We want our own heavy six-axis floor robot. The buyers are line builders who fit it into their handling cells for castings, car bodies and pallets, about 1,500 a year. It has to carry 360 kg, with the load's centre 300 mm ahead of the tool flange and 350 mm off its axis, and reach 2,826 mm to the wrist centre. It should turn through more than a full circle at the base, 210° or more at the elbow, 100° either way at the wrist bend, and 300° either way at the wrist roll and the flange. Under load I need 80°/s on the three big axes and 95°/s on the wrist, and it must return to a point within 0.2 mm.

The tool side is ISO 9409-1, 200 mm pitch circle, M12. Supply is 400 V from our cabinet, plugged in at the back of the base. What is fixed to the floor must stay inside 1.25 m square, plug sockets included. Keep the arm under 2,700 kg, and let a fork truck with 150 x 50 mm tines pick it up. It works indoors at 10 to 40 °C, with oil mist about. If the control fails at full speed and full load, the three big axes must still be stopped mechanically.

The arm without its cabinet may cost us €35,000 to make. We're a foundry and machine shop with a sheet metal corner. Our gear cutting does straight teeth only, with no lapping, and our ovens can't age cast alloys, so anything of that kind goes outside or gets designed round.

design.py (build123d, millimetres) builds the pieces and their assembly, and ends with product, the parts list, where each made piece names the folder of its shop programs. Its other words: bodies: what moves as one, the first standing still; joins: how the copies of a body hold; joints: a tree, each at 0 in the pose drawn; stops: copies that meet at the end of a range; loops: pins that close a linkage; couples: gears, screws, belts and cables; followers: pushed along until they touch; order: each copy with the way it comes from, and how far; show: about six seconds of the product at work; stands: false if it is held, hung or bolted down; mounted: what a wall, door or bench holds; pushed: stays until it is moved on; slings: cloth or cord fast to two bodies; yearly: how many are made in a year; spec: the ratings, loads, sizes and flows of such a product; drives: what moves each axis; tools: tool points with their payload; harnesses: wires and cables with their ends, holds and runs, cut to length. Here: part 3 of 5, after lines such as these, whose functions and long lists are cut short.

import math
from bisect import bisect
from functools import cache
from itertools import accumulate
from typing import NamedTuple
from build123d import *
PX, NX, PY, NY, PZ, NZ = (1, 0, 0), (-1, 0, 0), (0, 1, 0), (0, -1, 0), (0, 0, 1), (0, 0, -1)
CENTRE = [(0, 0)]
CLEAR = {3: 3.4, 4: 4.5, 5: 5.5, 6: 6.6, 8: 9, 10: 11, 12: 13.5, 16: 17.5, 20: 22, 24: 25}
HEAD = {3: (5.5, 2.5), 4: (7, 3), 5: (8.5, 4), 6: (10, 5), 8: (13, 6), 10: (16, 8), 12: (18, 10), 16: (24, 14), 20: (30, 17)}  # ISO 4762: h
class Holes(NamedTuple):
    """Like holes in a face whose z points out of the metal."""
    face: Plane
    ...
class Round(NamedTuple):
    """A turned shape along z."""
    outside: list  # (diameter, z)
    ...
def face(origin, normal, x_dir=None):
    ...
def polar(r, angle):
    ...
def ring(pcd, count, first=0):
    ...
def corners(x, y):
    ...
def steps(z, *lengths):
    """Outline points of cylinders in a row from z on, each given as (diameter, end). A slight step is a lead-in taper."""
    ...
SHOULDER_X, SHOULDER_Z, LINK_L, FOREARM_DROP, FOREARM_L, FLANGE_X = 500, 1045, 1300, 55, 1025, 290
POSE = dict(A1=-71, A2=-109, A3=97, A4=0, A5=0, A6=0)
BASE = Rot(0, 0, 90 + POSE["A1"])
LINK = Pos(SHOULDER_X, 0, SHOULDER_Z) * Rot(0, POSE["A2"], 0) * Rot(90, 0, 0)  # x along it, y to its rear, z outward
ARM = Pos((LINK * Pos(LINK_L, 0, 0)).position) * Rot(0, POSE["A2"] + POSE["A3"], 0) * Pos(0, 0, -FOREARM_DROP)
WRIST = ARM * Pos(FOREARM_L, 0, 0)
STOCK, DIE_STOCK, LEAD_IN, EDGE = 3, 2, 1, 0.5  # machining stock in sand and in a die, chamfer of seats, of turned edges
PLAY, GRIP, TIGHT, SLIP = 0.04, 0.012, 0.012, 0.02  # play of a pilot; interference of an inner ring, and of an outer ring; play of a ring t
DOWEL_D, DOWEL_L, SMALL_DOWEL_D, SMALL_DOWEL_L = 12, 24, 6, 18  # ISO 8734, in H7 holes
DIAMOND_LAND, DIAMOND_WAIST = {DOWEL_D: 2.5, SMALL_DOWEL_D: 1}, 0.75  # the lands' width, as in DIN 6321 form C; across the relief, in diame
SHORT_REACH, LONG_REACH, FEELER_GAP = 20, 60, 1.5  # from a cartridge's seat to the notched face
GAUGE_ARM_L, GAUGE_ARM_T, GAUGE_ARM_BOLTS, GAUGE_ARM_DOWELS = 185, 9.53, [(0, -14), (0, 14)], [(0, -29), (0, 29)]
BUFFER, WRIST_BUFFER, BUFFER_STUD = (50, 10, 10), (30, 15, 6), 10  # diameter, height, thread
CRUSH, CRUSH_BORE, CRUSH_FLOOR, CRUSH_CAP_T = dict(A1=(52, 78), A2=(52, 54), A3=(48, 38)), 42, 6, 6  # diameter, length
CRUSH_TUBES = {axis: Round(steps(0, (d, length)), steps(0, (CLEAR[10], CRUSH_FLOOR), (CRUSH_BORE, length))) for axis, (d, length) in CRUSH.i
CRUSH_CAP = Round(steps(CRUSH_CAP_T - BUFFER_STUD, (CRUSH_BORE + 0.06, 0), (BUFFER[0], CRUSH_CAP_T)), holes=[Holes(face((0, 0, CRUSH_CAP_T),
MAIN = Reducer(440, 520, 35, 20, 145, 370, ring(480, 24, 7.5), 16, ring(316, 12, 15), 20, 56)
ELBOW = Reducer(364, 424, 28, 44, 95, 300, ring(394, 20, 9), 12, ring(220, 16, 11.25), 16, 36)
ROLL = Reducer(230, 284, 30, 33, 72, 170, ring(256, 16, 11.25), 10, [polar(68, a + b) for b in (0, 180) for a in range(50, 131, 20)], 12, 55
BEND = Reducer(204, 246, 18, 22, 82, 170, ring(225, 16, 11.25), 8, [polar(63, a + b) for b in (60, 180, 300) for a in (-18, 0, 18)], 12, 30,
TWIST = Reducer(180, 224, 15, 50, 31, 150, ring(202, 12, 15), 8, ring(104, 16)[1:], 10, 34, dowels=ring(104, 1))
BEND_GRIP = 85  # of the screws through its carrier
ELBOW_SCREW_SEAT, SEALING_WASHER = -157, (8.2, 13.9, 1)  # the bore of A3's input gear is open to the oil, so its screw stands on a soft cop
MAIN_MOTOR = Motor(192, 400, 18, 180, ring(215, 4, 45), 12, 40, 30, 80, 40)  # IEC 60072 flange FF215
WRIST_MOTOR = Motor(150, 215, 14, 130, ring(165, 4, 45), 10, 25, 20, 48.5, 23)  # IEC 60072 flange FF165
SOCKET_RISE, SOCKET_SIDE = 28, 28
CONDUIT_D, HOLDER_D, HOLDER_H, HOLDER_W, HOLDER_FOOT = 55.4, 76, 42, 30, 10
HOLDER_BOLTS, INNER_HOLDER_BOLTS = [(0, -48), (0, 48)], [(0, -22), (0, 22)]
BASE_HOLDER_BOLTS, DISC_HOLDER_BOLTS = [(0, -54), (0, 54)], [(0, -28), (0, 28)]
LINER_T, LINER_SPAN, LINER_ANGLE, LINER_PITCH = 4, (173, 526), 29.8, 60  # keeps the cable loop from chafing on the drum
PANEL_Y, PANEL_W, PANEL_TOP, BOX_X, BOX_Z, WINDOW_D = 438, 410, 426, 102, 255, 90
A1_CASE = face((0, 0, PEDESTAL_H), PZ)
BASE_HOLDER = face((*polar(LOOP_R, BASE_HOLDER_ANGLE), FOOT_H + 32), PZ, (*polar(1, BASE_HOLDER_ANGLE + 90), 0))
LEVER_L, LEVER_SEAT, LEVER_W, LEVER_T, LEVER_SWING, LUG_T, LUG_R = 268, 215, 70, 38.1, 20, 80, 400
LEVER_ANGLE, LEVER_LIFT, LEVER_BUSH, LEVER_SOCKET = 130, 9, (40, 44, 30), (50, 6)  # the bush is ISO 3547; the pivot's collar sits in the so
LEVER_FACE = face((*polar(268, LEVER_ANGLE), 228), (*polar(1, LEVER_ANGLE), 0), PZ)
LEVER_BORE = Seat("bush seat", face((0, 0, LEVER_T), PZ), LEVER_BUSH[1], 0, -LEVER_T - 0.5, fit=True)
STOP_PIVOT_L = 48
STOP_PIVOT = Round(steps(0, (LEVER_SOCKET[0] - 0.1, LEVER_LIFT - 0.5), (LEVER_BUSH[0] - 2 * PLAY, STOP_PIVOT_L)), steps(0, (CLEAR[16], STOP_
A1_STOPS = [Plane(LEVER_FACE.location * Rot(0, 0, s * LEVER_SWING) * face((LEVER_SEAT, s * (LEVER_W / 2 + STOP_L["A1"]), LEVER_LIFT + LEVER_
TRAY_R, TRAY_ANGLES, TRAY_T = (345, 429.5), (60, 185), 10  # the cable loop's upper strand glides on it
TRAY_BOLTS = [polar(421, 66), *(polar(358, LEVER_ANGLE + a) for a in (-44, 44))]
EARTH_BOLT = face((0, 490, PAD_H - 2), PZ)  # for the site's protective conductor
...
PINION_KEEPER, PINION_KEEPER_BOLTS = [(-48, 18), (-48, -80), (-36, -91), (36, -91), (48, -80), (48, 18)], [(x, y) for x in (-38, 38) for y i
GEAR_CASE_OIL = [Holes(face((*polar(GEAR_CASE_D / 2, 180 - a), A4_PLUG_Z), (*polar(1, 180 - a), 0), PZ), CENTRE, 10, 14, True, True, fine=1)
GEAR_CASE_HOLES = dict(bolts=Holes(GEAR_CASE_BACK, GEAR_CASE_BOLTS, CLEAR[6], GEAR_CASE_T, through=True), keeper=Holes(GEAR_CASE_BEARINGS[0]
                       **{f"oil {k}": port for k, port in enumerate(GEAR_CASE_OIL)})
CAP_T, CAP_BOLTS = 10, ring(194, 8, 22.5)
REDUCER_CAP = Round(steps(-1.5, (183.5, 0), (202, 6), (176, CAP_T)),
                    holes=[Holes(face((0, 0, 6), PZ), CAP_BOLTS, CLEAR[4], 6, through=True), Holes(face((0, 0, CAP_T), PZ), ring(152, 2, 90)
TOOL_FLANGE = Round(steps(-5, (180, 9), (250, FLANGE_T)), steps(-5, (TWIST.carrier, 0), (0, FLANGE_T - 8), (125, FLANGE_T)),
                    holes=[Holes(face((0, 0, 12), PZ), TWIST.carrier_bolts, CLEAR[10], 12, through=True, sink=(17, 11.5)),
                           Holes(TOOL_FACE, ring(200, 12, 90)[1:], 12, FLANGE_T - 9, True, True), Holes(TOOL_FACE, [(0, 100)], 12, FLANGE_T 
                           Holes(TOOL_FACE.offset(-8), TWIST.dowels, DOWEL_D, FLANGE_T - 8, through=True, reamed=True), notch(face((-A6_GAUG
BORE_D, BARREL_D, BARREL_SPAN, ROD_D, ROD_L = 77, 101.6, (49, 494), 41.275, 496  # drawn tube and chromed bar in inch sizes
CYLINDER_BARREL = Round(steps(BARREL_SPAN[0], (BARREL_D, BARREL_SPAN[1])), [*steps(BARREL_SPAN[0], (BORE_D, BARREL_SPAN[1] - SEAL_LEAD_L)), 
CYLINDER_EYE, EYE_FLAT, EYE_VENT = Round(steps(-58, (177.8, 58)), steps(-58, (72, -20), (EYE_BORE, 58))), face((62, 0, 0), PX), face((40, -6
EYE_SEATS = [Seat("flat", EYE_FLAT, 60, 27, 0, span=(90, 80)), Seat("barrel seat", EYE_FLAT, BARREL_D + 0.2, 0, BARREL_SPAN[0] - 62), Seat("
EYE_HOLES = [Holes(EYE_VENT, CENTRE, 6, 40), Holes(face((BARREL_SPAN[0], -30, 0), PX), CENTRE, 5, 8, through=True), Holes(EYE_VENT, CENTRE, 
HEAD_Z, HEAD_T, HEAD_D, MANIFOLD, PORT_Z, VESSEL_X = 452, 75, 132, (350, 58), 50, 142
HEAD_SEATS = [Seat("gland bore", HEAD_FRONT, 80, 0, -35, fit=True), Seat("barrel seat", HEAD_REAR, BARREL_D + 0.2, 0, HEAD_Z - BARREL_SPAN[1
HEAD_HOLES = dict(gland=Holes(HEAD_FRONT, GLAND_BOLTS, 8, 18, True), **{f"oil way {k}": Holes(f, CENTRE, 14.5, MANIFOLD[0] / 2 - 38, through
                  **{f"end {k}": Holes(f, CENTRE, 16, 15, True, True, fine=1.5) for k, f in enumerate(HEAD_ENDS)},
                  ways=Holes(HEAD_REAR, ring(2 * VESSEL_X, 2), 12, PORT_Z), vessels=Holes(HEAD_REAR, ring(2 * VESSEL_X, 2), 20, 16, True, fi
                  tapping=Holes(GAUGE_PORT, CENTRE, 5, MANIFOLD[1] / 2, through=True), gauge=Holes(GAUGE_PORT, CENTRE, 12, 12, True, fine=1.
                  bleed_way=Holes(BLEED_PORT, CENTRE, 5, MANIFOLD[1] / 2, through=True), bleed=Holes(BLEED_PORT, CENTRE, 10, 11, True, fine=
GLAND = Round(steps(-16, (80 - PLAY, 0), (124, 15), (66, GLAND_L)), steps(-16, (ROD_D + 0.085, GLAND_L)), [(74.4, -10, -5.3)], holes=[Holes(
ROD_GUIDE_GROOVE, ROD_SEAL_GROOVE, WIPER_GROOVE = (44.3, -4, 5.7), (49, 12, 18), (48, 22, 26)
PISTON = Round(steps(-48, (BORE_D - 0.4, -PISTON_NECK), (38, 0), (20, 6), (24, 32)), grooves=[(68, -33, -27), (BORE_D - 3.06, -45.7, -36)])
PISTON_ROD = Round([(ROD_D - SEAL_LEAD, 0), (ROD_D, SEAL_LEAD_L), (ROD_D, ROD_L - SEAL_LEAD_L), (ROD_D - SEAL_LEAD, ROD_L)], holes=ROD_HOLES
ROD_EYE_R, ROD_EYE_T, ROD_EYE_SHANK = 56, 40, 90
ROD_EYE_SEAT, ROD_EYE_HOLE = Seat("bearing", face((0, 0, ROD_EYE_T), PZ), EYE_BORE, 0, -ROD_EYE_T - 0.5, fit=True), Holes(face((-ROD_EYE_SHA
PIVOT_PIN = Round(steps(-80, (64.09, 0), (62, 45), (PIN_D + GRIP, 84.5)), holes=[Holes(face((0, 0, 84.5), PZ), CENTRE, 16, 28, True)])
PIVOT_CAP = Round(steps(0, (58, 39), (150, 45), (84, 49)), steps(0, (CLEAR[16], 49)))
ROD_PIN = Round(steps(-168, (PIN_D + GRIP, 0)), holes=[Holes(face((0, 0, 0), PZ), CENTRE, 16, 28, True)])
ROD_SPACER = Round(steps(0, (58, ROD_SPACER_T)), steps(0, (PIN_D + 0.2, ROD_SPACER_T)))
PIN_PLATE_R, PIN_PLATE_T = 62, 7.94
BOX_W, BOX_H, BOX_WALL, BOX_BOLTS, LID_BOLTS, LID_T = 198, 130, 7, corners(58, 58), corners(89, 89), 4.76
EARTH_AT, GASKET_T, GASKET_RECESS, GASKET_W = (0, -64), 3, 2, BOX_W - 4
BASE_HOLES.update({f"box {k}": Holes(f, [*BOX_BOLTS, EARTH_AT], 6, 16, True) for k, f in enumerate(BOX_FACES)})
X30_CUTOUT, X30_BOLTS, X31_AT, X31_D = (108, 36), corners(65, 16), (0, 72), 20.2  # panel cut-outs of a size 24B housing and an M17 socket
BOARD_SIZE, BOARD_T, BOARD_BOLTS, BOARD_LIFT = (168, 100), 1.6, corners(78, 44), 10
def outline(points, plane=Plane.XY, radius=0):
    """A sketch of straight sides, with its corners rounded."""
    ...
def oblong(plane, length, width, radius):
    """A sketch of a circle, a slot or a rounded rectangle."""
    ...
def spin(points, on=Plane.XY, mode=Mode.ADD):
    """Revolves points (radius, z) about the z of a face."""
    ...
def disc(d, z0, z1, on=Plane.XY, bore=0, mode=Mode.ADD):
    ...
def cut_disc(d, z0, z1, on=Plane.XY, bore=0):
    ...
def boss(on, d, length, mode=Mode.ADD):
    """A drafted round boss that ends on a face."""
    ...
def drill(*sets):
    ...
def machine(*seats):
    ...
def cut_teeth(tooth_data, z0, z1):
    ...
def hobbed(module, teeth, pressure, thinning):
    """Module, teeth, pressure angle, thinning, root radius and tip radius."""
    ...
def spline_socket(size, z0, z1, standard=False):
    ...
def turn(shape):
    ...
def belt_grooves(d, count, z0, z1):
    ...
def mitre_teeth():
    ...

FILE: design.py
RAIL_HOLES = [Holes(face((x, RAIL_Y, RAIL_T), PZ), HOLDER_BOLTS, 8, RAIL_T, True, True) for x in RAIL_X]
GAUGE_ARM_HOLES = [Holes(face((GAUGE_ARM_L, 0, GAUGE_ARM_T), PZ), CENTRE, 8, GAUGE_ARM_T, True, True), Holes(face((0, 0, GAUGE_ARM_T), PZ), GAUGE_ARM_DOWELS, SMALL_DOWEL_D, GAUGE_ARM_T, through=True, reamed=True)]
GASKET_WINDOW = [(sx * x, sy * y) for sx, sy in corners(1, 1) for x, y in [(91.5, 80.5), (80.5, 80.5), (80.5, 91.5)][::sx * sy]]
SPACER_HOLES = Holes(face((0, 0, LID_T), PZ), BOARD_BOLTS, CLEAR[3], LID_T, through=True)
X30_HOLES = Holes(face((0, 0, LID_T), PZ), X30_BOLTS, 4, LID_T, True, True)


def make_conduit_bracket():
    with BuildPart() as bracket:
        extrude(outline(RAIL_OUTLINE, radius=12), RAIL_T)
        with Locations(*RAIL_BOLTS):
            Hole(CLEAR[8] / 2)
        drill(*RAIL_HOLES)
    return bracket.part


def make_bearing_keeper():
    with BuildPart() as keeper:
        extrude(outline([(22, -30), (57, -30), (57, ROLL_SHAFT_DROP + 16), (22, ROLL_SHAFT_DROP + 16)], radius=2), KEEPER_T)
        Hole(34)
        with Locations(*KEEPER_BOLTS):
            Hole(CLEAR[6] / 2)
    return keeper.part


def make_pinion_keeper():
    with BuildPart() as keeper:
        with BuildSketch() as plan:
            Polygon(*PINION_KEEPER, align=None)
            Circle(31, mode=Mode.SUBTRACT)
            with Locations((0, -ROLL_SHAFT_DROP)):
                Circle(23, mode=Mode.SUBTRACT)
            fillet(plan.vertices(), 2)
            with Locations(*PINION_KEEPER_BOLTS):
                Circle(CLEAR[6] / 2, mode=Mode.SUBTRACT)
        extrude(amount=KEEPER_T)
    return keeper.part


def make_pin_plate():
    with BuildPart() as plate:
        with BuildSketch():
            Circle(PIN_PLATE_R)
            with Locations(KEEPER_TAB):
                Circle(22)
                Circle(CLEAR[8] / 2, mode=Mode.SUBTRACT)
            Circle(CLEAR[16] / 2, mode=Mode.SUBTRACT)
        extrude(amount=PIN_PLATE_T)
    return plate.part


def lever_outline(stock=0):
    return oblong(face((LEVER_L / 2, 0, 0), PZ), LEVER_L + LEVER_W + 2 * stock, LEVER_W + 2 * stock, LEVER_W / 2 + stock)


def make_stop_lever():
    with BuildPart() as lever:
        extrude(lever_outline(), LEVER_T)
        machine(LEVER_BORE)
    return lever.part


def make_gauge_arm():  # carries the cartridge of A1 or A4
    with BuildPart() as arm:
        extrude(outline([(-20, -39), (20, -39), (GAUGE_ARM_L + 11, -14), (GAUGE_ARM_L + 11, 14), (20, 39), (-20, 39)], radius=8), GAUGE_ARM_T)
        with Locations(*GAUGE_ARM_BOLTS):
            Hole(CLEAR[8] / 2)
        drill(*GAUGE_ARM_HOLES)
    return arm.part


def make_loop_tray():
    (inner, outer), (first, last) = TRAY_R, TRAY_ANGLES
    with BuildPart() as tray:
        with BuildSketch() as plan:
            with BuildLine():
                arcs = [CenterArc((0, 0), r, first, last - first) for r in (inner, outer)]
                for end in (0, 1):
                    Line(arcs[0] @ end, arcs[1] @ end)
            make_face()
            fillet(plan.vertices(), 25)
            with Locations(*TRAY_BOLTS):
                Circle(CLEAR[8] / 2, mode=Mode.SUBTRACT)
        extrude(amount=TRAY_T)
    return tray.part


def make_hand_hole_cover():
    with BuildPart() as cover:
        disc(HAND_COVER_D, 0, HAND_COVER_T)
        with Locations(*HAND_COVER_BOLTS):
            Hole(CLEAR[6] / 2)
    return cover.part


def make_lid_gasket():  # closed-cell foam, drawn free: the lid presses it into its recess
    with BuildPart() as gasket:
        extrude(oblong(Plane.XY, GASKET_W, GASKET_W, 12), GASKET_T)
        extrude(outline(GASKET_WINDOW, radius=5), GASKET_T, mode=Mode.SUBTRACT)
        with Locations(*LID_BOLTS):
            Hole(3)
    return gasket.part


def lid_blank():
    extrude(oblong(Plane.XY, BOX_W, BOX_W, 14), LID_T)
    with Locations(*LID_BOLTS):
        Hole(CLEAR[6] / 2)


def make_motor_box_lid():
    with BuildPart() as lid:
        lid_blank()
        extrude(oblong(Plane.XY, *X30_CUTOUT, 3), LID_T, mode=Mode.SUBTRACT)
        drill(X30_HOLES)
    return lid.part


def make_data_box_lid():
    with BuildPart() as lid:
        lid_blank()
        drill(SPACER_HOLES)
        with Locations(X31_AT):
            Hole(X31_D / 2)
    return lid.part


def make_resolver_board():
    with BuildPart() as board:
        with BuildSketch():
            Rectangle(*BOARD_SIZE)
            with Locations(*BOARD_BOLTS):
                Circle(1.6, mode=Mode.SUBTRACT)
        extrude(amount=BOARD_T)
    return board.part


# ======== Wrist drive ========

def turned(shape):
    with BuildPart() as piece:
        turn(shape)
    return piece.part


def mitre_gear(shape):
    with BuildPart() as gear:
        turn(shape)
        mitre_teeth()
    return gear.part


def make_mitre_shaft():
    return mitre_gear(MITRE_SHAFT)


def make_tube_gear():
    return mitre_gear(TUBE_GEAR)


def make_centre_gear():
    with BuildPart() as gear:
        turn(CENTRE_GEAR)
        mitre_teeth()
        spline_socket(25, MITRE_TOE, CENTRE_GEAR.outside[-1][1])
    return gear.part


def make_centre_shaft():
    return turned(CENTRE_SHAFT)


def make_pivot_gear():
    return mitre_gear(PIVOT_GEAR)


def make_a4_pinion():
    with BuildPart() as pinion:
        turn(PINION)
        cut_teeth(hobbed(SPUR_MODULE, PINION_TEETH, 20, BACKLASH), *PINION_TEETH_AT)
    return pinion.part


def make_a4_wheel():
    with BuildPart() as wheel:
        turn(SPUR_WHEEL)
        cut_teeth(hobbed(SPUR_MODULE, WHEEL_TEETH, 20, BACKLASH), 0, SPUR_WHEEL.outside[-1][1])
        spline_socket(ROLL.input_d, 0, SPUR_WHEEL.outside[-1][1], standard=True)  # DIN 5480 N55x1x30x54
    return wheel.part


def pulley(shape, d, count, teeth_at, spline, standard=False):
    with BuildPart() as wheel:
        turn(shape)
        belt_grooves(d, count, *teeth_at)
        spline_socket(spline, 0, PULLEY_L, standard)
    return wheel.part


def make_pulley():
    return pulley(PULLEY, SMALL_D, SMALL_PULLEY, WIDE_TEETH_AT, 25)


def make_motor_pulley():
    return pulley(MOTOR_PULLEY, SMALL_D, SMALL_PULLEY, WIDE_TEETH_AT, WRIST_MOTOR.spline, standard=True)  # DIN 5480 N25x1x30x24


def make_a5_pulley():
    return pulley(A5_PULLEY, CHEEK_D, CHEEK_PULLEY, WIDE_TEETH_AT, 25)


def make_a6_pulley():
    return pulley(A6_PULLEY, CHEEK_D, CHEEK_PULLEY, NARROW_TEETH_AT, 25)


def make_pulley_journal():
    return turned(PULLEY_JOURNAL)


def make_a5_roller_post():
    return turned(ROLLER_POSTS[0])


def make_a6_roller_post():
    return turned(ROLLER_POSTS[1])


def make_pivot_pulley():
    return pulley(PIVOT_PULLEY, CHEEK_D, CHEEK_PULLEY, NARROW_TEETH_AT, 40)


def make_hub_pulley():
    with BuildPart() as wheel:
        turn(HUB_PULLEY)
        belt_grooves(LARGE_D, LARGE_PULLEY, *HUB_TEETH_AT)
    return wheel.part


def make_motor_coupling():
    with BuildPart() as coupling:
        turn(MOTOR_COUPLING)
        cut_disc(*COUPLING_RELIEF)
        spline_socket(WRIST_MOTOR.spline, *COUPLING_SOCKET, standard=True)  # DIN 5480 N25x1x30x24
    return coupling.part


def spline_sleeve(axis):
    with BuildPart() as sleeve:
        turn(SLEEVES[axis])
        spline_socket(SLEEVE_SIZES[axis][1], 0, SOCKET_L + 1)
    return sleeve.part


def make_a4_spline_sleeve():
    return spline_sleeve("A4")


def make_a5_spline_sleeve():
    return spline_sleeve("A5")


def make_a6_spline_sleeve():
    return spline_sleeve("A6")


def long_shaft(axis):
    (d, wall), _, length = LONG_SHAFTS[axis]
    with BuildPart() as shaft:
        disc(d, SOCKET_L, length - SOCKET_L, bore=d - 2 * wall)
    return shaft.part


def make_a4_long_shaft():
    return long_shaft("A4")


def make_a5_long_shaft():
    return long_shaft("A5")


def make_a6_long_shaft():
    return long_shaft("A6")


def make_bearing_cartridge():
    with BuildPart() as cartridge:
        turn(CARTRIDGE)
        Box(CARTRIDGE_FLATS, 200, 400, mode=Mode.INTERSECT)
    return cartridge.part


def make_trunnion():
    return turned(TRUNNION)


def make_a5_input_shaft():
    return turned(BEND_SHAFT)


def make_pulley_shaft():
    return turned(PULLEY_SHAFT)


def make_spacer():
    return turned(SPACER)


def make_end_washer():
    return turned(END_WASHER)


def make_reducer_cap():
    return turned(REDUCER_CAP)


def make_tool_flange():
    return turned(TOOL_FLANGE)


# ======== End stops ========

def make_a1_crush_tube():
    return turned(CRUSH_TUBES["A1"])


def make_a2_crush_tube():
    return turned(CRUSH_TUBES["A2"])


def make_a3_crush_tube():
    return turned(CRUSH_TUBES["A3"])


def make_crush_cap():
    return turned(CRUSH_CAP)


def make_stop_pivot():
    return turned(STOP_PIVOT)


# ======== Counterbalance ========

def make_cylinder_eye():
    with BuildPart() as eye:
        turn(CYLINDER_EYE)
        machine(*EYE_SEATS)
        drill(*EYE_HOLES)
    return eye.part


def make_cylinder_barrel():
    with BuildPart() as barrel:
        spin([(d / 2, z) for d, z in (*CYLINDER_BARREL.outside, *CYLINDER_BARREL.inside[::-1])])
    return barrel.part


def head_outline():
    with BuildSketch() as sketch:
        RectangleRounded(*MANIFOLD, 10)
        Circle(HEAD_D / 2)
        fillet([v for v in sketch.vertices() if abs(v.X) < HEAD_D / 2], 14)
    return sketch.sketch


def make_cylinder_head():
    with BuildPart() as head:
        extrude(head_outline(), HEAD_T)
        machine(*HEAD_SEATS)
        drill(*HEAD_HOLES.values())
    return head.part


def make_gland():
    with BuildPart() as gland:
        turn(GLAND)
        for groove in (ROD_GUIDE_GROOVE, ROD_SEAL_GROOVE, WIPER_GROOVE):
            cut_disc(*groove)
    return gland.part


def make_piston():
    return turned(PISTON)


def make_piston_rod():
    return turned(PISTON_ROD)


def rod_eye_outline():
    with BuildSketch() as sketch:
        Circle(ROD_EYE_R)
        with Locations((-ROD_EYE_SHANK / 2, 0)):
            RectangleRounded(ROD_EYE_SHANK, 50, 3)
        fillet([v for v in sketch.vertices() if -ROD_EYE_R < v.X < -20], 20)
    return sketch.sketch


def make_rod_eye():
    with BuildPart() as eye:
        extrude(rod_eye_outline(), ROD_EYE_T)
        machine(ROD_EYE_SEAT)
        drill(ROD_EYE_HOLE)
    return eye.part


def make_pivot_pin():
    return turned(PIVOT_PIN)


def make_pivot_cap():
    return turned(PIVOT_CAP)


def make_rod_pin():
    return turned(ROD_PIN)


def make_rod_spacer():
    return turned(ROD_SPACER)


# ======== Bought units ========

class Inside(NamedTuple):
    """Where things lie in a reducer."""
    width: float  # of a main bearing
    outer: float
    inner: float
    rear: float  # the carrier's rear face
    low: float  # the room between the carrier's plates
    high: float
    disc_t: float
    crank_r: float


SQUEEZE = 1.1  # a seal is drawn free, so much into the diameter that it runs on


def pilot_play(unit):
    return 3 * PLAY if unit in (MAIN, ELBOW) else 2 * PLAY


def inside_of(unit):
    width = round(0.16 * (unit.height - 10 + unit.pilot))
    outer, rear = round(0.6 * unit.carrier + 0.4 * unit.body), 3 - unit.pilot
    low, high = rear + 4 + width, unit.height - 18 - width
    return Inside(width, outer, outer - 2 * width, rear, low, high, round(0.36 * (high - low)), round(0.29 * (outer - 2 * width)))


def reducer_threads(unit, part):
    if part == "carrier":
        return [] if unit.through else [Holes(face((0, 0, unit.height), PZ), unit.carrier_bolts, unit.carrier_m, 2 * unit.carrier_m + 1, True, True)]
    back = face((0, 0, -unit.pilot), NZ)
    return [Holes(back, GEAR_CASE_BOLTS, 6, 14, True, True)] if unit is ROLL else [Holes(back, CAP_BOLTS, 4, 12, True, True)] if unit is BEND else []


def carrier_posts(unit, play=0):
    i, half = inside_of(unit), 17 if unit.through else 15
    with BuildSketch() as posts:
        for a in (60, 180, 300):
            SlotArc(Edge.make_circle(0.4 * i.inner, start_angle=a - half, end_angle=a + half), 0.12 * i.inner + play)
    return posts.sketch


def make_reducer_case(unit):
    i, top = inside_of(unit), unit.height - 10
    with BuildPart() as case:
        turn(Round(steps(-unit.pilot, (unit.body - pilot_play(unit), 0), (unit.flange, unit.flange_t), (unit.body - pilot_play(unit), top)), steps(-unit.pilot, (i.outer, i.low), (i.inner + i.width + 2, i.high), (i.outer, top))))
        if unit is ROLL:
            disc(GEAR_ROOM[0] - pilot_play(unit), -unit.pilot - 4, 1 - unit.pilot, bore=unit.input_d + 0.1)
        if unit is MAIN:
            disc(i.outer + 20, -unit.pilot - 6, 1 - unit.pilot, bore=30.1)
            drill(Holes(face((0, 0, 1 - unit.pilot), PZ), ring(240, 6), 80, 7, through=True))
        drill(Holes(face((0, 0, unit.flange_t), PZ), unit.case_bolts, CLEAR[unit.case_m], unit.flange_t, through=True), *reducer_threads(unit, "case"))
    return case.part


def make_reducer_carrier(unit):
    i = inside_of(unit)
    with BuildPart() as carrier:
        turn(Round(steps(i.rear, (i.inner + i.width, i.low - i.width - 0.05), (i.inner - 0.1, i.high + i.width + 0.05), (unit.carrier - pilot_play(unit), unit.height)), steps(i.rear, (unit.input_d + 0.1, unit.height))))
        cut_disc(unit.body, i.low, i.high)
        extrude(Plane.XY.offset(i.low) * carrier_posts(unit), i.high - i.low, dir=PZ)
        for p in ring(2 * i.crank_r, 3):
            cut_disc(round(0.1 * i.inner) + 0.05, i.low - 8, i.high + 5, face((*p, 0), PZ))
        drill(*reducer_threads(unit, "carrier"))
        for p in unit.dowels:
            cut_disc(DOWEL_D, unit.height - DOWEL_L / 2, unit.height, face((*p, 0), PZ))
        if unit.through:
            drill(Holes(face((0, 0, unit.height - BEND_GRIP), NZ), unit.carrier_bolts, CLEAR[unit.carrier_m], BEND_GRIP, through=True, sink=(19, 30)))
    return carrier.part


def make_reducer_bearing(unit):
    i = inside_of(unit)
    return make_ring(i.inner, i.outer, i.width)


def make_reducer_seal(unit):
    return make_lip_seal(unit.carrier - SQUEEZE, inside_of(unit).outer, 6)


def make_reducer_disc(unit):  # its lobes and the ring's pins aren't drawn
    i = inside_of(unit)
    with BuildPart() as plate:
        disc(i.inner + i.width, 0.6, i.disc_t - 0.6, bore=unit.input_d + 8)
        extrude(carrier_posts(unit, 4), i.disc_t, dir=PZ, mode=Mode.SUBTRACT)
        with PolarLocations(i.crank_r, 3):
            Hole(round(0.085 * i.inner) + 0.02)
    return plate.part


def make_reducer_crank(unit):
    i = inside_of(unit)
    journal, wheel = round(0.1 * i.inner), 2 * i.crank_r - unit.input_d - (1 if unit is ELBOW else 5)
    return turned(Round(steps(i.low - 8, (journal, i.low), (2 * round(0.085 * i.inner), i.low + 2 * i.disc_t), (wheel, i.high), (journal, i.high + 5))))


def make_reducer_input(unit):
    i, d = inside_of(unit), unit.input_d
    pinion = ((d, i.low + 0.05), (d + 4, i.high - 0.05))
    with BuildPart() as gear:
        if unit is MAIN:
            turn(Round(steps(-unit.pilot - 4, (30, i.rear), *pinion, (d, 175))))
            cut_disc(MAIN_MOTOR.spline + 8, 152, 175)
            spline_socket(MAIN_MOTOR.spline, 100, 152, standard=True)
        elif unit is ELBOW:
            turn(Round(steps(-222, (56, -160), (d, i.high)), steps(-222, (CLEAR[8], ELBOW_SCREW_SEAT), (15, i.high))))
            spline_socket(MAIN_MOTOR.spline, -222, -172, standard=True)
        elif unit is ROLL:
            turn(Round(steps(-65, (d - 0.2, -39), *pinion, (d, 60)), steps(-65, (43, 60)), [(52, -61.15, -59)], [(d, -65, -39)], standard=True))
        elif unit is BEND:
            turn(Round(steps(-16, *pinion, (d, 80)), steps(-16, (12, 30), (CLEAR[6], 43), (16, 80))))
            spline_socket(20, 43, 80)
        else:
            turn(Round(steps(-124, (32, -120), *pinion, (d, 20)), steps(-124, (21, -61), (CLEAR[8], -18), (15, 20))))
            spline_socket(25, -124, -61)
    return gear.part


def motor_rooms(motor):
    """Diameter, start and end of the stator, the brake and the resolver."""
    s, l = motor.square, motor.length
    return (round(0.84 * s), 30, round(0.62 * l)), (round(0.66 * s), round(0.66 * l), round(0.8 * l)), (motor.spline + 32, round(0.86 * l), l - 8)


def motor_sockets(motor):
    """The mouths of the power and resolver sockets, which face the flange."""
    return [(motor.square / 2 + SOCKET_RISE, y, motor.length - motor.socket_back) for y in (SOCKET_SIDE, -SOCKET_SIDE)]

def make_motor_housing(motor):
    s, l = motor.square, motor.length
    with BuildPart() as housing:
        extrude(oblong(Plane.XY, s, s, 10), motor.flange_t)
        for z0, z1, size in ((motor.flange_t, 0.14 * l, s), (0.14 * l, 0.62 * l, s - 5), (0.62 * l, l - 18, s)):
            with BuildSketch(Plane.XY.offset(z0)):
                RectangleRounded(size, size, 10)
                with Locations(*corners(s / 2, s / 2)):
                    RectangleRounded(*[s - 2 * motor.bolts[0][0] + HEAD[motor.m][0] + 4] * 2, 11, mode=Mode.SUBTRACT)
            extrude(amount=z1 - z0)
        boss(face((0, 0, l), PZ), 0.7 * s, 18)
        disc(motor.pilot - 2 * PLAY, -4, 0)
        for (x, y, z), d in zip(motor_sockets(motor), (motor.power_plug, 23)):
            disc(d + 3, 0, 48, face((x, y, z), PZ))
            disc(d, 0, SOCKET_RISE + 3, face((x, y, z + 26), NX))
            cut_disc(d - 3, 0, 1.5, face((x, y, z), PZ))
        for room in motor_rooms(motor):
            cut_disc(*room)
        cut_disc(motor.spline + 7.1, -4, l - 8)
        drill(Holes(face((0, 0, motor.flange_t), PZ), motor.bolts, CLEAR[motor.m], motor.flange_t, through=True))
    return housing.part


def rotor_hole(motor):
    return Holes(face((0, 0, -motor.shaft), NZ), CENTRE, 8, 20, True)


def make_motor_rotor(motor):
    (d, z0, z1), journal = motor_rooms(motor)[0], motor.spline + 7
    return turned(Round(steps(-motor.shaft, (motor.spline - 0.2, -motor.shoulder), (journal, z0 + 0.05), (round(0.58 * d), z1 - 0.05), (journal, motor.length - 10)),
                        splines=[(motor.spline, -motor.shaft, -motor.shoulder)], holes=[rotor_hole(motor)], standard=True))


def make_motor_ring(motor, k):
    """The stator (0), the brake (1) or the resolver (2)."""
    d, z0, z1 = motor_rooms(motor)[k]
    with BuildPart() as part:
        disc(d, z0, z1, bore=motor.spline + 8 if k else round(0.58 * d) + 2)
    return part.part


def make_ring(bore, d, width):
    with BuildPart() as part:
        disc(d, 0, width, bore=bore)
    return part.part


def make_lip_seal(bore, d, width):
    with BuildPart() as seal:
        disc(d, 0, width, bore=bore)
        cut_disc(d - 4, 0, width - 2, bore=bore + 4)
    return seal.part


BEARINGS = {"6205": (25, 52, 15), "6904": (20, 37, 9), "6208": (40, 80, 18), "6008": (40, 68, 15), "61908": (40, 62, 12), "61920": (100, 140, 20),
            "6304": (20, 52, 15), "3205": (25, 52, 20.6), "3305": (25, 62, 25.4), "3009": (45, 75, 23), "SL045010": (50, 80, 40)}  # bore, outside, width


def make_bearing_ring(name, inner):
    bore, d, width = BEARINGS[name]
    r, track = (0.68 * bore + 0.32 * d) / 2, (d - bore) / 12
    race = [(r, 0), (r, 0.25 * width), (r + track, 0.4 * width), (r + track, 0.6 * width), (r, 0.75 * width), (r, width)]
    with BuildPart() as part:
        seat, lip = (bore / 2, bore / 2 + EDGE) if inner else (d / 2, d / 2 - EDGE)
        spin([(lip, width), (seat, width - EDGE), (seat, EDGE), (lip, 0), *((x + PLAY * (not inner), z) for x, z in race)])
    return part.part


CIRCLIPS = {20: (19, 24.2, 1.2), 25: (23.9, 29.9, 1.2), 40: (37.5, 47, 1.75), 45: (42.5, 53, 1.75), 55: (52, 64, 2)}  # DIN 471: groove, outside, thickness


def make_circlip(size):
    groove, d, t = CIRCLIPS[size]
    with BuildPart() as clip:
        with BuildSketch():
            Circle(d / 2)
            with Locations((d / 2, 3.6), (d / 2, -3.6)):
                Circle(2.5)
                Circle(1, mode=Mode.SUBTRACT)
            Circle(groove / 2, mode=Mode.SUBTRACT)
            with Locations((d / 2, 0)):
                Rectangle(d / 2, 3, mode=Mode.SUBTRACT)
        extrude(amount=t)
    return clip.part


def make_screw(m, length, button=False):
    (d, key), high = HEAD[m], 0.55 * m if button else m
    head = [(0.875 * m, 0), (0.875 * m, 0.1 * m), (0.7 * m, 0.35 * m), (0.4 * m, high)] if button else [(d / 2, 0), (d / 2, 0.9 * m), (d / 2 - 0.1 * m, high)]
    with BuildPart() as screw:
        spin([(0, -length), (m / 2 - 0.6, -length), (m / 2, 0.6 - length), (m / 2, 0), *head, (0, high)])
        with BuildSketch(Plane.XY.offset(high)):
            RegularPolygon((key - button) / 2, 6, major_radius=False)
        extrude(amount=-0.55 * high, mode=Mode.SUBTRACT)
    return screw.part


def make_dowel(d, length):
    return turned(Round(steps(-length / 2, (d + GRIP, length / 2))))


def make_diamond_dowel(d, length):
    """Round and m6 below z = 0; above it f7, and relieved along x."""
    r, land, waist = d / 2, DIAMOND_LAND[d] / 2, DIAMOND_WAIST * d / 2
    crest = math.sqrt(r ** 2 - land ** 2)
    with BuildPart() as dowel:
        turn(Round(steps(-length / 2, (d + GRIP, -LEAD_IN), (d - SLIP, length / 2))))
        for angle in (0, 180):
            relief = outline([(waist, 0), (land, -crest), (land, -d), (d, -d), (d, d), (land, d), (land, crest)], Plane.XY.rotated((0, 0, angle)))
            extrude(relief, length / 2, mode=Mode.SUBTRACT)
    return dowel.part


def make_lever_bush():
    bore, d, length = LEVER_BUSH
    return turned(Round(steps(0, (d + PLAY, length)), steps(0, (bore, length))))


def make_sealing_cap():
    with BuildPart() as cap:
        disc(37.3, 0, 5)
        cut_disc(33, 0, 3.5)
    return cap.part


def make_roller_hub():
    with BuildPart() as hub:
        turn(Round(steps(0, (30, 7), (34, 13), (30, ROLLER_HUB_L))))
        cut_disc(10.5, 0, ROLLER_HUB_L, face((-ROLLER_THROW, 0, 0), PZ))
    return hub.part


def make_roller_wheel():
    with BuildPart() as wheel:
        turn(Round(steps(0, (SMALL_D, ROLLER_W)), steps(0, (30.08, 6.95), (34.08, 13.05), (30.08, ROLLER_W))))
        belt_grooves(SMALL_D, SMALL_PULLEY, 0, ROLLER_W)
    return wheel.part


def fitting(m, stud, flats, high, *body):
    """Something that screws in: a stud, a hexagon, and on it a turned body of (radius, z)."""
    with BuildPart() as part:
        disc(m, -stud, 0)
        with BuildSketch():
            RegularPolygon(flats / 2, 6, major_radius=False)
        extrude(amount=high)
        if body:
            spin([(0, high), *body, (0, body[-1][1])])
    return part.part


def collar_plug(m, stud, collar, flats):  # DIN 910
    with BuildPart() as plug:
        spin([(0, -stud), (m / 2, -stud), (m / 2, 0), (collar / 2, 0), (collar / 2, 3), (0, 3)])
        with BuildSketch(Plane.XY.offset(3)):
            RegularPolygon(flats / 2, 6, major_radius=False)
        extrude(amount=6)
    return plug.part


def make_oil_plug():
    return collar_plug(10, 8, 14, 10)


def make_drain_plug():
    with BuildPart() as plug:
        disc(10, -8, 0)
        with BuildSketch():
            RegularPolygon(2.5, 6, major_radius=False)
        extrude(amount=-4, mode=Mode.SUBTRACT)
    return plug.part


def make_blanking_plug():
    return collar_plug(16, 12, 21, 17)


def make_filling_valve():
    return fitting(16, 12, 22, 10, (7, 10), (7, 16), (10, 16), (10, 30), (8, 32))


def make_gauge_cartridge(reach):
    """Its spring holds the feeler back until a probe is screwed on in place of the cap."""
    with BuildPart() as gauge:
        add(fitting(8, 9, 17, 7, (8, 7), (8, 10), (10, 10), (10, 19), (8, 21)))
        spin([(0, FEELER_GAP - reach), (2, FEELER_GAP - reach + 2), (2, 0), (0, 0)])
    return gauge.part


def make_breather():
    return fitting(10, 8, 14, 5, (6.5, 5), (6.5, 12), (5, 14))


def make_pressure_gauge():
    return fitting(12, 9, 17, 20, (28, 20), (31.5, 24), (31.5, 46), (34, 46), (34, 52), (30, 52))


def make_accumulator():
    with BuildPart() as vessel:
        add(fitting(20, 13, 41, 24))
        disc(170, 24, 262)
        fillet(vessel.edges().filter_by(GeomType.CIRCLE).sort_by(SortBy.RADIUS)[-2:], 60)
        disc(174, 137, 149)
        boss(face((0, 0, 280), PZ), 36, 20)
    return vessel.part


def make_buffer(d, high, m):
    with BuildPart() as buffer:
        disc(m, -BUFFER_STUD, 0)
        spin([(0, 0), (d / 2, 0), (d / 2, 2), (d / 2 - 2, high / 2), (d / 2 - 2, high - 2), (d / 2 - 4, high), (0, high)])
    return buffer.part


def holder_ring(foot_width, bore=CONDUIT_D, d=HOLDER_D, height=HOLDER_H):
    with BuildSketch(Plane.YZ) as sketch:
        with Locations((0, height)):
            Circle(d / 2)
        Rectangle(foot_width, HOLDER_FOOT, align=(Align.CENTER, Align.MIN))
        Rectangle(bore + 5, height, align=(Align.CENTER, Align.MIN))
        with Locations((0, height)):
            Circle(bore / 2, mode=Mode.SUBTRACT)
    extrude(sketch.sketch, HOLDER_W / 2, both=True)


def make_foot_holder(bolts, *size):
    with BuildPart() as holder:
        holder_ring(2 * bolts[1][1] + 18, *size)
        drill(Holes(face((0, 0, HOLDER_FOOT), PZ), bolts, CLEAR[8], HOLDER_FOOT, through=True))
    return holder.part


def holder_inserts(bolts):
    return Holes(face((0, 0, 0), NZ), bolts, 8, 14, True, True)


def make_insert_holder(bolts, *size):
    with BuildPart() as holder:
        holder_ring(2 * bolts[1][1] + 22, *size)
        drill(holder_inserts(bolts))
    return holder.part


def make_bellows():  # drawn closed up; its twelve folds open to 520 mm
    folds = [(25 if k % 2 else 47, 10 + 1.5 * k) for k in range(24)]
    with BuildPart() as bellows:
        spin([(32.8, 0), (36, 0), (36, 8), *folds, (23, 47), (23, 54), (ROD_D / 2 - 0.2, 54), (ROD_D / 2 - 0.2, 47), *((r - 4, z) for r, z in folds[::-1]), (32.8, 8.5)])
        for cuff, z in ((72, 1.5), (46, 48)):  # band clamps
            disc(cuff + 1.4, z, z + 5, bore=cuff - 1)
    return bellows.part


def make_grommet(bundle):
    return turned(Round(steps(0, (WINDOW_D + SQUEEZE, BOX_WALL), (100, BOX_WALL + 8)), steps(0, (bundle, BOX_WALL + 8))))


def make_seam_strip():
    with BuildPart() as strip:
        Box(PLATE_SIZE[0] - 6, PLATE_SEAM + 0.5, PLATE_T - 4)
    return strip.part


def make_motor_socket():
    with BuildPart() as socket:
        extrude(oblong(Plane.XY, 142, 45, 4), 5)
        extrude(oblong(Plane.XY, 118, 43, 5), 29)
        extrude(oblong(Plane.XY, X30_CUTOUT[0] - 2, X30_CUTOUT[1] - 2, 3), -LID_T - 8)
        extrude(oblong(Plane.XY.offset(29), 108, 34, 3), -14, mode=Mode.SUBTRACT)
        for x in (-36, 36):
            disc(8, -28, 28, face((x, 0, 9), PY))
        with Locations(*X30_BOLTS):
            Hole(CLEAR[4] / 2)
    return socket.part


def make_data_socket():
    with BuildPart() as socket:
        add(fitting(20, 12, 24, 4, (8.5, 4), (8.5, 22)))
        cut_disc(13, 10, 22)
    return socket.part


def make_nut(m, flats, high):
    with BuildPart() as nut:
        with BuildSketch():
            RegularPolygon(flats / 2, 6, major_radius=False)
            Circle(m / 2, mode=Mode.SUBTRACT)
        extrude(amount=high)
    return nut.part


def make_belt(length, centres, near_d, far_d, roller=None):  # its teeth aren't drawn
    """A belt round a pulley at the origin and another along x. roller: where one runs inside it, seen from the far pulley."""
    wheels = [(Vector(), near_d / 2), (Vector(centres, 0), far_d / 2)]
    if roller:
        wheels.insert(1 if roller[1] < 0 else 2, (Vector(centres + roller[0], roller[1]), SMALL_D / 2))
    leaves = [math.degrees(math.atan2((b - a).Y, (b - a).X) - math.acos((r - q) / (b - a).length)) for (a, r), (b, q) in zip(wheels, [*wheels[1:], wheels[0]])]
    with BuildPart() as belt:
        for grow, mode in ((BELT_T, Mode.ADD), (0.02, Mode.SUBTRACT)):
            arcs = []
            for (centre, r), start, end in zip(wheels, [leaves[-1], *leaves], leaves):
                wrap = (end - start) % 360
                arcs.append([centre + Vector(polar(r + grow, start + share * wrap)) for share in (0, 0.5, 1)])
            with BuildSketch():
                with BuildLine():
                    for arc, following in zip(arcs, [*arcs[1:], arcs[0]]):
                        ThreePointArc(*arc)
                        Line(arc[-1], following[0])
                make_face()
            extrude(amount=BELT_W[length], mode=mode)
    return belt.part


def make_o_ring(bore, cord):
    with BuildPart() as part:
        Torus((bore + cord) / 2, cord / 2)
    return part.part


# ======== Where each copy sits, what holds it, and the order of assembly ========

COPIES, JOINS = {}, []  # name: (body, place)
COLUMN = Location()
FLIP = Rot(180, 0, 0)


def on(frame, origin, normal, x_dir=None):
    return frame * face(origin, normal, x_dir).location


def up(z):
    return Pos(0, 0, z)


def point(frame, *xyz):
    return [round(v, 3) for v in (frame * Pos(*xyz)).position]


def way(frame, xyz=PZ):
    return [round(v, 6) for v in (frame * Pos(*xyz)).position - frame.position]


def places(piece):
    return [place for name, (_, place) in COPIES.items() if name.rpartition("-")[0] == piece]


def fit(piece, body, *where):
    """Places copies of a piece on a body, and gives their names."""
    names = [f"{piece}-{len(places(piece)) + k + 1}" for k in range(len(where))]
    COPIES.update({name: (body, place) for name, place in zip(names, where)})
    return names


def put(names, travel, side=PZ):
    """A step of the order: the copies come from a side of the first of them."""
    return {"put": names, "from": way(COPIES[names[0]][1], side), "travel": travel}


def led(names, *moves):
    """A step with several moves, from the copy's place outward."""
    return {"put": names, "path": [way(COPIES[names[0]][1], move) for move in moves]}


def stretched(names):
    return {"put": names, "in_place": "opened"}


def group(name, first, later, travel, side):
    """What is built aside on its first copy, and then comes from a side of that copy."""
    return [{"group": name, "steps": [{"put": first}, *later]}, {**put(first, travel, side), "put": ["@" + name]}]


def join(a, b, how="press"):
    JOINS.append([a, b, how])


def screws(body, m, length, frame, where, kind="Screw"):
    return put(fit(f"{kind} M{m}x{length}", body, *(frame * p for p in where)), length + 5)


def at(points, z):
    return [Pos(x, y, z) for x, y in points]


def screwed_in(piece, body, frame, *faces):
    return [put(fit(piece, body, frame * f.location), 20) for f in faces]


def plugs(piece, body, frame, holes):
    return put(fit(piece, body, *(frame * p for p in holes.places())), 20)


def locked(step, shaft):
    """A screw in a shaft that turns both ways goes in with thread-locking adhesive."""
    join(step["put"][0], shaft, "glue")
    return step


def bearing(name, place, shaft, housing, slides=None):
    """slides: the ring with a sliding fit. An inner one is set in retaining compound; an outer one is free to follow its shaft."""
    rings = fit(f"Bearing {name} inner", COPIES[shaft[0]][0], place) + fit(f"Bearing {name} outer", COPIES[housing[0]][0], place)
    join(rings[0], shaft[0], "glue" if slides == "inner" else "press")
    if slides != "outer":
        join(rings[1], housing[0])
    return rings


def pressed(piece, into, *where):
    """Copies that are pressed into another copy."""
    names = fit(piece, COPIES[into][0], *where)
    for name in names:
        join(name, into)
    return names


def dowels(unit, copies, link=None):
    """The diamond dowels of an output, relieved toward its pilot. They are pressed into the carrier, or into the link that it carries."""
    output = COPIES[copies[1]][1] * up(unit.height)
    where = [output * Pos(x, y) * Rot(0, 0, math.degrees(math.atan2(y, x))) for x, y in unit.dowels]
    return put(pressed("Dowel", link[0], *(p * FLIP for p in where)) if link else pressed("Dowel", copies[1], *where), 20)


def earth_screw(body, m, length, place):
    return [put(fit(f"Contact washer M{m}", body, place), 10), screws(body, m, length, place, [up(1.5)])]


def small_dowels(casting, holes):
    """A round dowel, and a diamond one that is relieved toward it."""
    first, second = (COPIES[casting[0]][1] * p for p in holes.places())
    (x0, y0), (x1, y1) = holes.points
    toward = Rot(0, 0, math.degrees(math.atan2(y1 - y0, x1 - x0)))
    return put(pressed("Small dowel", casting[0], first) + pressed("Small diamond dowel", casting[0], second * toward), 20)


def gauge_arm(casting, dowelled, gauge):
    body, frame = COPIES[casting[0]]
    place = frame * dowelled.face.location
    return [small_dowels(casting, dowelled), put(fit("Gauge arm", body, place), 30), screws(body, 8, 25, place, at(GAUGE_ARM_BOLTS, GAUGE_ARM_T)), *screwed_in("Gauge cartridge", body, frame, gauge)]


def end_stops(axis, body, frame, lugs):
    """On each lug a crush tube, its cap and the buffer."""
    order = []
    for place in (frame * lug.location for lug in lugs):
        tube, top = fit(f"{axis} crush tube", body, place), place * up(CRUSH[axis][1])
        order += [put(tube, 20), put(fit("Screw M10x25", body, place * up(CRUSH_FLOOR)), CRUSH[axis][1] + 25),
                  put(pressed("Crush cap", tube[0], top), 15), put(fit("Buffer", body, top * up(CRUSH_CAP_T)), 20)]
    return order


def circlip(size, place, shaft, travel=250):
    clip = fit(f"Circlip {size}", COPIES[shaft[0]][0], place)
    join(clip[0], shaft[0], "snap")
    return put(clip, travel)


def reducer(name, unit, place, case, carrier, gear, turn=0):
    """The copies of one reducer: case, carrier, first crank, ..., input gear."""
    i = inside_of(unit)
    return (fit(f"{name} reducer case", case, place) + fit(f"{name} reducer carrier", carrier, place) + fit(f"{name} reducer crank", carrier, *(place * p for p in at(ring(2 * i.crank_r, 3), 0)))
            + fit(f"{name} reducer disc", carrier, place * up(i.low), place * up(i.low + i.disc_t)) + fit(f"{name} reducer bearing", case, place * up(i.low - i.width), place * up(i.high))
            + fit(f"{name} reducer seal", case, place * up(unit.height - 17)) + fit(f"{name} reducer input", gear, place * Rot(0, 0, turn)))


def motor(name, place, body, rotor, turn=0):
    """The copies of one motor: housing, stator, brake, resolver, rotor."""
    return [*(fit(f"{name} motor {part}", body, place)[0] for part in ("housing", "stator", "brake", "resolver")), *fit(f"{name} motor rotor", rotor, place * Rot(0, 0, turn))]


def motor_screws(unit, copies):
    body, place = COPIES[copies[0]]
    return screws(body, unit.m, 35 if unit is MAIN_MOTOR else 30, place, at(unit.bolts, unit.flange_t))


def holder(body, place, length=25, side=PZ, piece="Conduit holder", bolts=HOLDER_BOLTS):
    return [put(fit(piece, body, place), 100, side), screws(body, 8, length, place, at(bolts, HOLDER_FOOT))]


def shaft_end(shaft, place):
    body = COPIES[shaft][0]
    return [put(fit("End washer", body, place), 20), locked(screws(body, 8, 20, place, [up(WASHER_T)], "Button screw"), shaft)]


def cartridge(name, body, shaft_body, place, shaft_place):
    """A mitre shaft in its two bearings and their cartridge; the places are at the cone's apex."""
    shaft, shell = fit("Mitre shaft", shaft_body, shaft_place), fit("Bearing cartridge", body, place)
    width = BEARINGS["6205"][2]
    later = [put(fit("Shim", shaft_body, place * up(MOUNTING - SHIM_T)), 140), put(bearing("6205", place * up(MOUNTING), shaft, shell, "outer"), 140),
             put(fit("Spacer", shaft_body, place * up(MOUNTING + width)), 140), put(shell, 140),
             put(bearing("6205", place * up(CARTRIDGE_END - width), shaft, shell, "outer"), 100)]
    return [*group(name, shaft, later, 220, PZ), screws(body, 6, 20, place, CARTRIDGE.holes[0].places())]


def welded_shaft(axis, body, line):
    """A long shaft with a spline sleeve welded on at each end."""
    _, rear, length = LONG_SHAFTS[axis]
    place = line * up(rear - BULKHEAD_X)
    tube, sleeves = fit(f"{axis} long shaft", body, place), fit(f"{axis} spline sleeve", body, place, place * up(length) * FLIP)
    for sleeve in sleeves:
        join(sleeve, tube[0], "weld")
    return group(f"{axis} shaft weldment", tube, [put([sleeve], 30, NZ) for sleeve in sleeves], 900, PZ)


def outer_journal(name, shaft, place, cover):
    """The journal that closes an A5 pulley, with the bearing that the cover slides over."""
    body = COPIES[shaft][0]
    journal = fit("Pulley journal", body, place)
    return [*group(name, journal, [put(bearing("6304", place * up(JOURNAL_AT), journal, cover, "outer"), 30)], 40, PZ), locked(screws(body, 8, 35, place, [up(JOURNAL_GRIP)]), shaft)]


def drum_liners(half, *sixths):
    """The liners of a drum half, each stuck in with foam tape."""
    order = []
    for place in (BASE * Rot(0, 0, (k + 0.5) * LINER_PITCH) for k in sixths):
        tape, liner = fit("Liner tape", "base", place), fit("Drum liner", "base", place)
        join(tape[0], half, "glue")
        join(liner[0], tape[0], "glue")
        order += [put(tape, 20, NX), put(liner, 20, NX)]
    return order


def tension_roller(axis, k, length):
    place = WRIST * FORK_BEARING.location * Pos(*ROLLER_AT[k], ROLLER_POST_L[k]) * Rot(0, 0, ROLLER_LEAN[k])
    return [put(fit(f"{axis} roller post", "fork", place * Pos(-ROLLER_THROW, 0, -ROLLER_POST_L[k])), 90), put(fit("Roller hub", "fork", place) + fit("Roller wheel", f"{axis} roller", place), 60),
            screws("fork", 10, length, place, [Pos(-ROLLER_THROW, 0, ROLLER_HUB_L)])]


# The reducers are bolted on degreased faces, and the wrist's outputs are dowelled too. A flange sealant closes these faces, and isn't drawn
# A1 to A3 run in oil; the wrist is filled with semi-fluid gear grease, and each of its rooms has an inlet and an outlet.

# ---- Base and column
base, column = fit("Base frame", "base", BASE), fit("Rotating column", "column", COLUMN)
a1_place, lever_place = A1_CASE.location, BASE * LEVER_FACE.location * up(LEVER_LIFT)
lever = fit("Stop lever", "trailing stop", lever_place)
a1 = reducer("Main", MAIN, a1_place, "base", "column", "A1 rotor")
COPIES[a1[0]] = ("base", BASE * a1_place)
a1_motor = motor("Main", MOTOR_FACES[0].location * Rot(0, 0, 180), "column", "A1 rotor", 180)
ORDER = [{"put": base}, *screwed_in("Drain plug", "base", BASE, BASE_HOLES["oil"].face), *holder("base", BASE * BASE_HOLDER.location, 25, NY, "Base holder", BASE_HOLDER_BOLTS),
         *earth_screw("base", 8, 16, BASE * EARTH_BOLT.location),
         *end_stops("A1", "base", BASE, A1_STOPS), put(fit("Stop pivot", "base", BASE * LEVER_FACE.location), 30),
         *group("stop lever", lever, [put(pressed("Lever bush", lever[0], lever_place * up((LEVER_T - LEVER_BUSH[2]) / 2)), 50)], 60, PZ),
         put(fit("Stop washer", "base", BASE * LEVER_FACE.location * up(STOP_PIVOT_L)), 20), screws("base", 16, 80, BASE, BASE_HOLES["lever"].places(STOP_PIVOT_L + 6)),
         put(fit("Loop tray", "base", BASE * up(PANEL_TOP)), 150), put(fit("Wide washer M8", "base", *(BASE * p for p in BASE_HOLES["tray"].places(TRAY_T))), 10),
         screws("base", 8, 25, BASE, BASE_HOLES["tray"].places(TRAY_T + 2), "Button screw"),
         put(a1, 60), screws("base", 16, 65, BASE, BASE_HOLES["case"].places(MAIN.flange_t)),
         *group("column", column, [put(fit("Disc holder", "column", DISC_HOLDER.location), 100), screws("column", 8, 55, COLUMN, COLUMN_HOLES["holder"].places()),
                                   put(fit("Loop guard", "column", COLUMN), 120, NZ), *(screws("column", 6, 10, COLUMN, h.places(GUARD_T), "Button screw") for h in GUARD_HOLES)], 200, PZ),
         put(pressed("Input seal", column[0], MOTOR_FACES[0].location * up(INPUT_SEAL_AT)), 40), screws("column", 20, 70, COLUMN, COLUMN_HOLES["A1 carrier"].places()),
         *(plugs("Drain plug", "column", COLUMN, COLUMN_HOLES[name]) for name in ("A1 oil", "A2 oil")),
         put(a1_motor, 700), motor_screws(MAIN_MOTOR, a1_motor), *end_stops("A2", "column", COLUMN, A2_STOPS), put(fit("Long gauge cartridge", "column", A2_GAUGE.location), 70)]

# ---- Link arm
link = fit("Link arm", "link arm", LINK)
a2 = reducer("Main", MAIN, A2_CASE.location, "link arm", "column", "A2 rotor")
COPIES[a2[0]] = ("link arm", LINK * LINK_HUB.location)
a2_motor = motor("Shoulder", MOTOR_FACES[1].location * Rot(0, 0, 180), "column", "A2 rotor", 180)
link_steps = [put(a2, 120), screws("link arm", 16, 65, LINK, LINK_HOLES["case"].places(MAIN.flange_t)), screws("link arm", 8, 16, LINK, [LINK_BOSS.location, RIM_BOSS.location]),
              plugs("Drain plug", "link arm", LINK, LINK_HOLES["A2 oil"]), plugs("Drain plug", "link arm", LINK, LINK_HOLES["A3 oil"]), *earth_screw("link arm", 8, 16, LINK * LINK_EARTH.location)]
LINK_EARTH_SCREW = link_steps[-1]["put"][0]
for k, reach in enumerate((-300, 225)):
    link_steps += [led(fit("Inner holder", "link arm", LINK * LINK_HOLDERS[k].location), (0, 0, 15), (reach, 0, 0), (0, 0, -200)), screws("link arm", 8, 35, LINK, LINK_HOLES[f"holder {k}"].places())]
ORDER += [*group("link arm", link, link_steps, 500, PZ), screws("column", 20, 70, COLUMN, COLUMN_HOLES["A2 carrier"].places()),
          put(pressed("Input seal", column[0], MOTOR_FACES[1].location * up(INPUT_SEAL_AT)), 40), put(a2_motor, 450), motor_screws(MAIN_MOTOR, a2_motor)]

# ---- Forearm
forearm = fit("Forearm", "forearm", ARM)
a3_place = ARM * A3_CASE.location
a3 = reducer("Elbow", ELBOW, LINK * Pos(LINK_L, 0, LINK_FACE - ELBOW.height), "forearm", "link arm", "A3 rotor", 90 - POSE["A3"])
COPIES[a3[0]] = ("forearm", a3_place)
a3_motor = motor("Main", ARM * A3_MOTOR.location, "forearm", "A3 rotor")
a3_seal = pressed("Shaft seal", forearm[0], a3_place * up(-51) * FLIP)
ORDER += [*group("forearm", forearm, [put(a3_seal, 120, NZ), put(a3[:-1], 160), screws("forearm", 12, 55, ARM, ARM_HOLES["case"].places(ELBOW.flange_t)),
                                      *end_stops("A3", "forearm", ARM, A3_STOPS), *screwed_in("Drain plug", "forearm", ARM, *A3_PORTS),
                                      put(fit("Long gauge cartridge", "forearm", ARM * A3_GAUGE.location), 60), screws("forearm", 8, 16, ARM, [ARM_BOSS.location]),
                                      *(step for f in ARM_HOLDERS for step in holder("forearm", ARM * f.location))], 200, PY),
          screws("link arm", 16, 60, LINK, LINK_HOLES["carrier"].places()),
          *group("A3 motor", a3_motor, [put(a3[-1:], 80), put(fit("Sealing washer", "A3 rotor", a3_place * up(ELBOW_SCREW_SEAT)), 220),
                                        locked(screws("A3 rotor", 8, 30, a3_place, [up(ELBOW_SCREW_SEAT + SEALING_WASHER[2])]), a3_motor[-1])], 380, PZ), motor_screws(MAIN_MOTOR, a3_motor)]

# ---- Rear ends of the long shafts; all splines on the forearm's line have a tooth toward the right side
centre_line, low_line = (on(ARM, (BULKHEAD_X, 0, z), PX, NY) for z in (0, -ROLL_SHAFT_DROP))
hub, stub, coupling = fit("Hub pulley", "A5 shaft", centre_line), fit("Pulley shaft", "A4 shaft", low_line), fit("Motor coupling", "A6 rotor", centre_line)
stub_pulley = fit("Pulley", "A4 shaft", low_line * FLIP)
ORDER += [*group("hub", hub, [put(bearing("3009", centre_line, hub, forearm), 100), circlip(45, centre_line * up(23), hub), put(bearing("6904", centre_line * up(6), coupling, hub), 60, NZ), put(coupling, 180, NZ)], 140, NZ),
          *group("stub", stub, [put(bearing("3305", low_line, stub, forearm), 60, NZ), put(stub_pulley, 40), *shaft_end(stub[0], low_line * FLIP * up(PULLEY_L))], 140, NZ),
          led(fit("Bearing keeper", "forearm", ARM * BULKHEAD.location), (19.5, 0, 0), (0, 0, 60)),
          led(fit("Bearing keeper", "forearm", ARM * BULKHEAD.location * up(KEEPER_T) * Rot(0, 180, 0)), (19.5, 0, 0), (0, 0, -60)),
          screws("forearm", 6, 16, ARM, ARM_HOLES["keepers"].places(KEEPER_T)),
          *welded_shaft("A6", "A6 rotor", centre_line), *welded_shaft("A5", "A5 shaft", centre_line), *welded_shaft("A4", "A4 shaft", low_line)]

# ---- Wrist input: the A4 reducer with its spur stage
a4_place, case_place = on(WRIST, (SEAM_X, 0, 0), PX), on(WRIST, (SEAM_X - ROLL.pilot, 0, 0), NX, NY)
pinion_place = case_place * Pos(0, -ROLL_SHAFT_DROP, 0)
a4 = reducer("Roll", ROLL, a4_place, "forearm", "fork", "A4 input", 180 / WHEEL_TEETH)
gear_case, pinion = fit("Wrist input housing", "forearm", case_place), fit("A4 pinion", "A4 shaft", pinion_place)
wheel = fit("A4 wheel", "A4 input", COPIES[a4[-1]][1] * up(-59))
tube_place, centre_place = (on(WRIST, (x, 0, 0), NX, NY) for x in CROSS_X)
fork, tube_gear, centre_gear = fit("Wrist fork", "fork", WRIST), fit("Tube gear", "A5 shaft", tube_place), fit("Centre gear", "A6 rotor", centre_place)
centre_shaft = fit("Centre shaft", "A6 rotor", centre_place)
case_steps = [put(bearing("6008", case_place * up(GEAR_ROOM[1]), tube_gear, gear_case, "inner"), 70, NZ), *(plugs("Drain plug", "forearm", case_place, port) for port in GEAR_CASE_OIL),
              *group("pinion", pinion, [put(bearing("3205", pinion_place * up(GEAR_ROOM[1]), pinion, gear_case), 90), circlip(25, pinion_place * up(56.6), pinion),
                                        put(fit("Pinion keeper", "forearm", case_place * up(GEAR_ROOM[1] - KEEPER_T)), 50, PY)], 130, NZ),
              screws("forearm", 6, 16, case_place, GEAR_CASE_HOLES["keeper"].places(KEEPER_T), "Button screw")]

ORDER += [*group("wrist input", a4, [put(wheel, 40, NZ), circlip(55, a4_place * up(-59) * FLIP, a4[-1:]), *group("gear case", gear_case, case_steps, 60, PZ),
                                     screws("forearm", 6, 70, case_place, GEAR_CASE_HOLES["bolts"].places())], 160, PZ),
          screws("forearm", 10, 55, ARM, ARM_HOLES["wrist"].places(ROLL.flange_t)), *(put(pressed("Access cap", forearm[0], ARM * f.location * up(-7)), 20) for f in ARM_ACCESS)]

# ---- Fork
HALF_TOOTH = Rot(0, 0, 180 / MITRE_TEETH)
cross_5, cross_6 = (on(WRIST, (x, 0, 0), NY) for x in CROSS_X)
nose_cap = fit("Sealing cap", "fork", WRIST * FORK_NOSE.location * up(-5))
join(nose_cap[0], fork[0])
shaft_steps = [put(bearing("6208", tube_place * up(TUBE_BEARING_AT), tube_gear, fork, "outer"), 240), circlip(40, tube_place * up(TUBE_GEAR.grooves[0][1]), tube_gear),
               put(fit("Needle cage", "A5 shaft", tube_place * up(MITRE_TOE + 0.3)), 30, NZ), put(fit("Needle cage", "A5 shaft", tube_place * up(252.2)), 30),
               *group("centre shaft", centre_shaft, [put(centre_gear, 410), put(fit("Support ring", "A6 rotor", centre_place * up(CENTRE_GEAR_END)), 330), circlip(20, centre_place * up(CENTRE_GEAR_END + 2), centre_shaft, 330)], 340, NZ),
               put(pressed("Sealing ring", tube_gear[0], tube_place * up(269.5)), 80)]
ORDER += [*group("fork", fork, [dowels(ROLL, a4, fork), *group("wrist shafts", tube_gear, shaft_steps, 220, PZ), put(bearing("6904", centre_place * up(NOSE_BEARING_AT), centre_shaft, fork), 60, NZ),
                                circlip(20, centre_place * up(NOSE_BEARING_AT) * FLIP, centre_shaft), put(nose_cap, 30),
                                *cartridge("A5 cartridge", "fork", "A5 cross shaft", cross_5, cross_5 * HALF_TOOTH), *cartridge("A6 cartridge", "fork", "A6 cross shaft", cross_6, cross_6 * HALF_TOOTH),
                                *screwed_in("Gauge cartridge", "fork", WRIST, A5_GAUGE), *screwed_in("Wrist buffer", "fork", WRIST, *A5_STOPS), *(plugs("Oil plug", "fork", WRIST, port) for port in FORK_OIL)], 300, PX),
          screws("fork", 12, 100, WRIST, FORK_HOLES["carrier"].places()), *gauge_arm(forearm, ARM_HOLES["gauge_dowels"], A4_GAUGE),
          put(fit("Hand hole cover", "forearm", ARM * HAND_HOLE.location), 20), screws("forearm", 6, 16, ARM, ARM_HOLES["cover"].places(HAND_COVER_T), "Button screw")]

# ---- Swing housing, belts and flange
pivot, forward = on(WRIST, (0, 0, 0), NY), on(WRIST, (0, 0, 0), PX, NY)
a5_place, a6_place = pivot * up(-CHEEK_Y - BEND.flange_t), forward * up(SWING_FRONT)
swing, trunnion, pivot_gear = fit("Swing housing", "swing", WRIST), fit("Trunnion", "swing", pivot), fit("Pivot gear", "A6 pivot gear", pivot * HALF_TOOTH)
a5, a6 = reducer("Bend", BEND, a5_place, "fork", "swing", "A5 input"), reducer("Twist", TWIST, a6_place, "swing", "flange", "A6 input")
pivot_pulley = fit("Pivot pulley", "A6 pivot gear", pivot * HALF_TOOTH * up(CARTRIDGE_END))
STACK_END = CARTRIDGE_END + PULLEY_L + SPACER_L
pulley_6, pulley_5 = fit("A6 pulley", "A6 cross shaft", cross_6 * HALF_TOOTH * up(CARTRIDGE_END)), fit("A5 pulley", "A5 cross shaft", cross_5 * HALF_TOOTH * up(CARTRIDGE_END + SPACER_L))
input_pulley, belt_cover = fit("A5 pulley", "A5 input", pivot * up(CARTRIDGE_END + SPACER_L)), fit("Belt cover", "fork", WRIST * COVER_FACE.location)
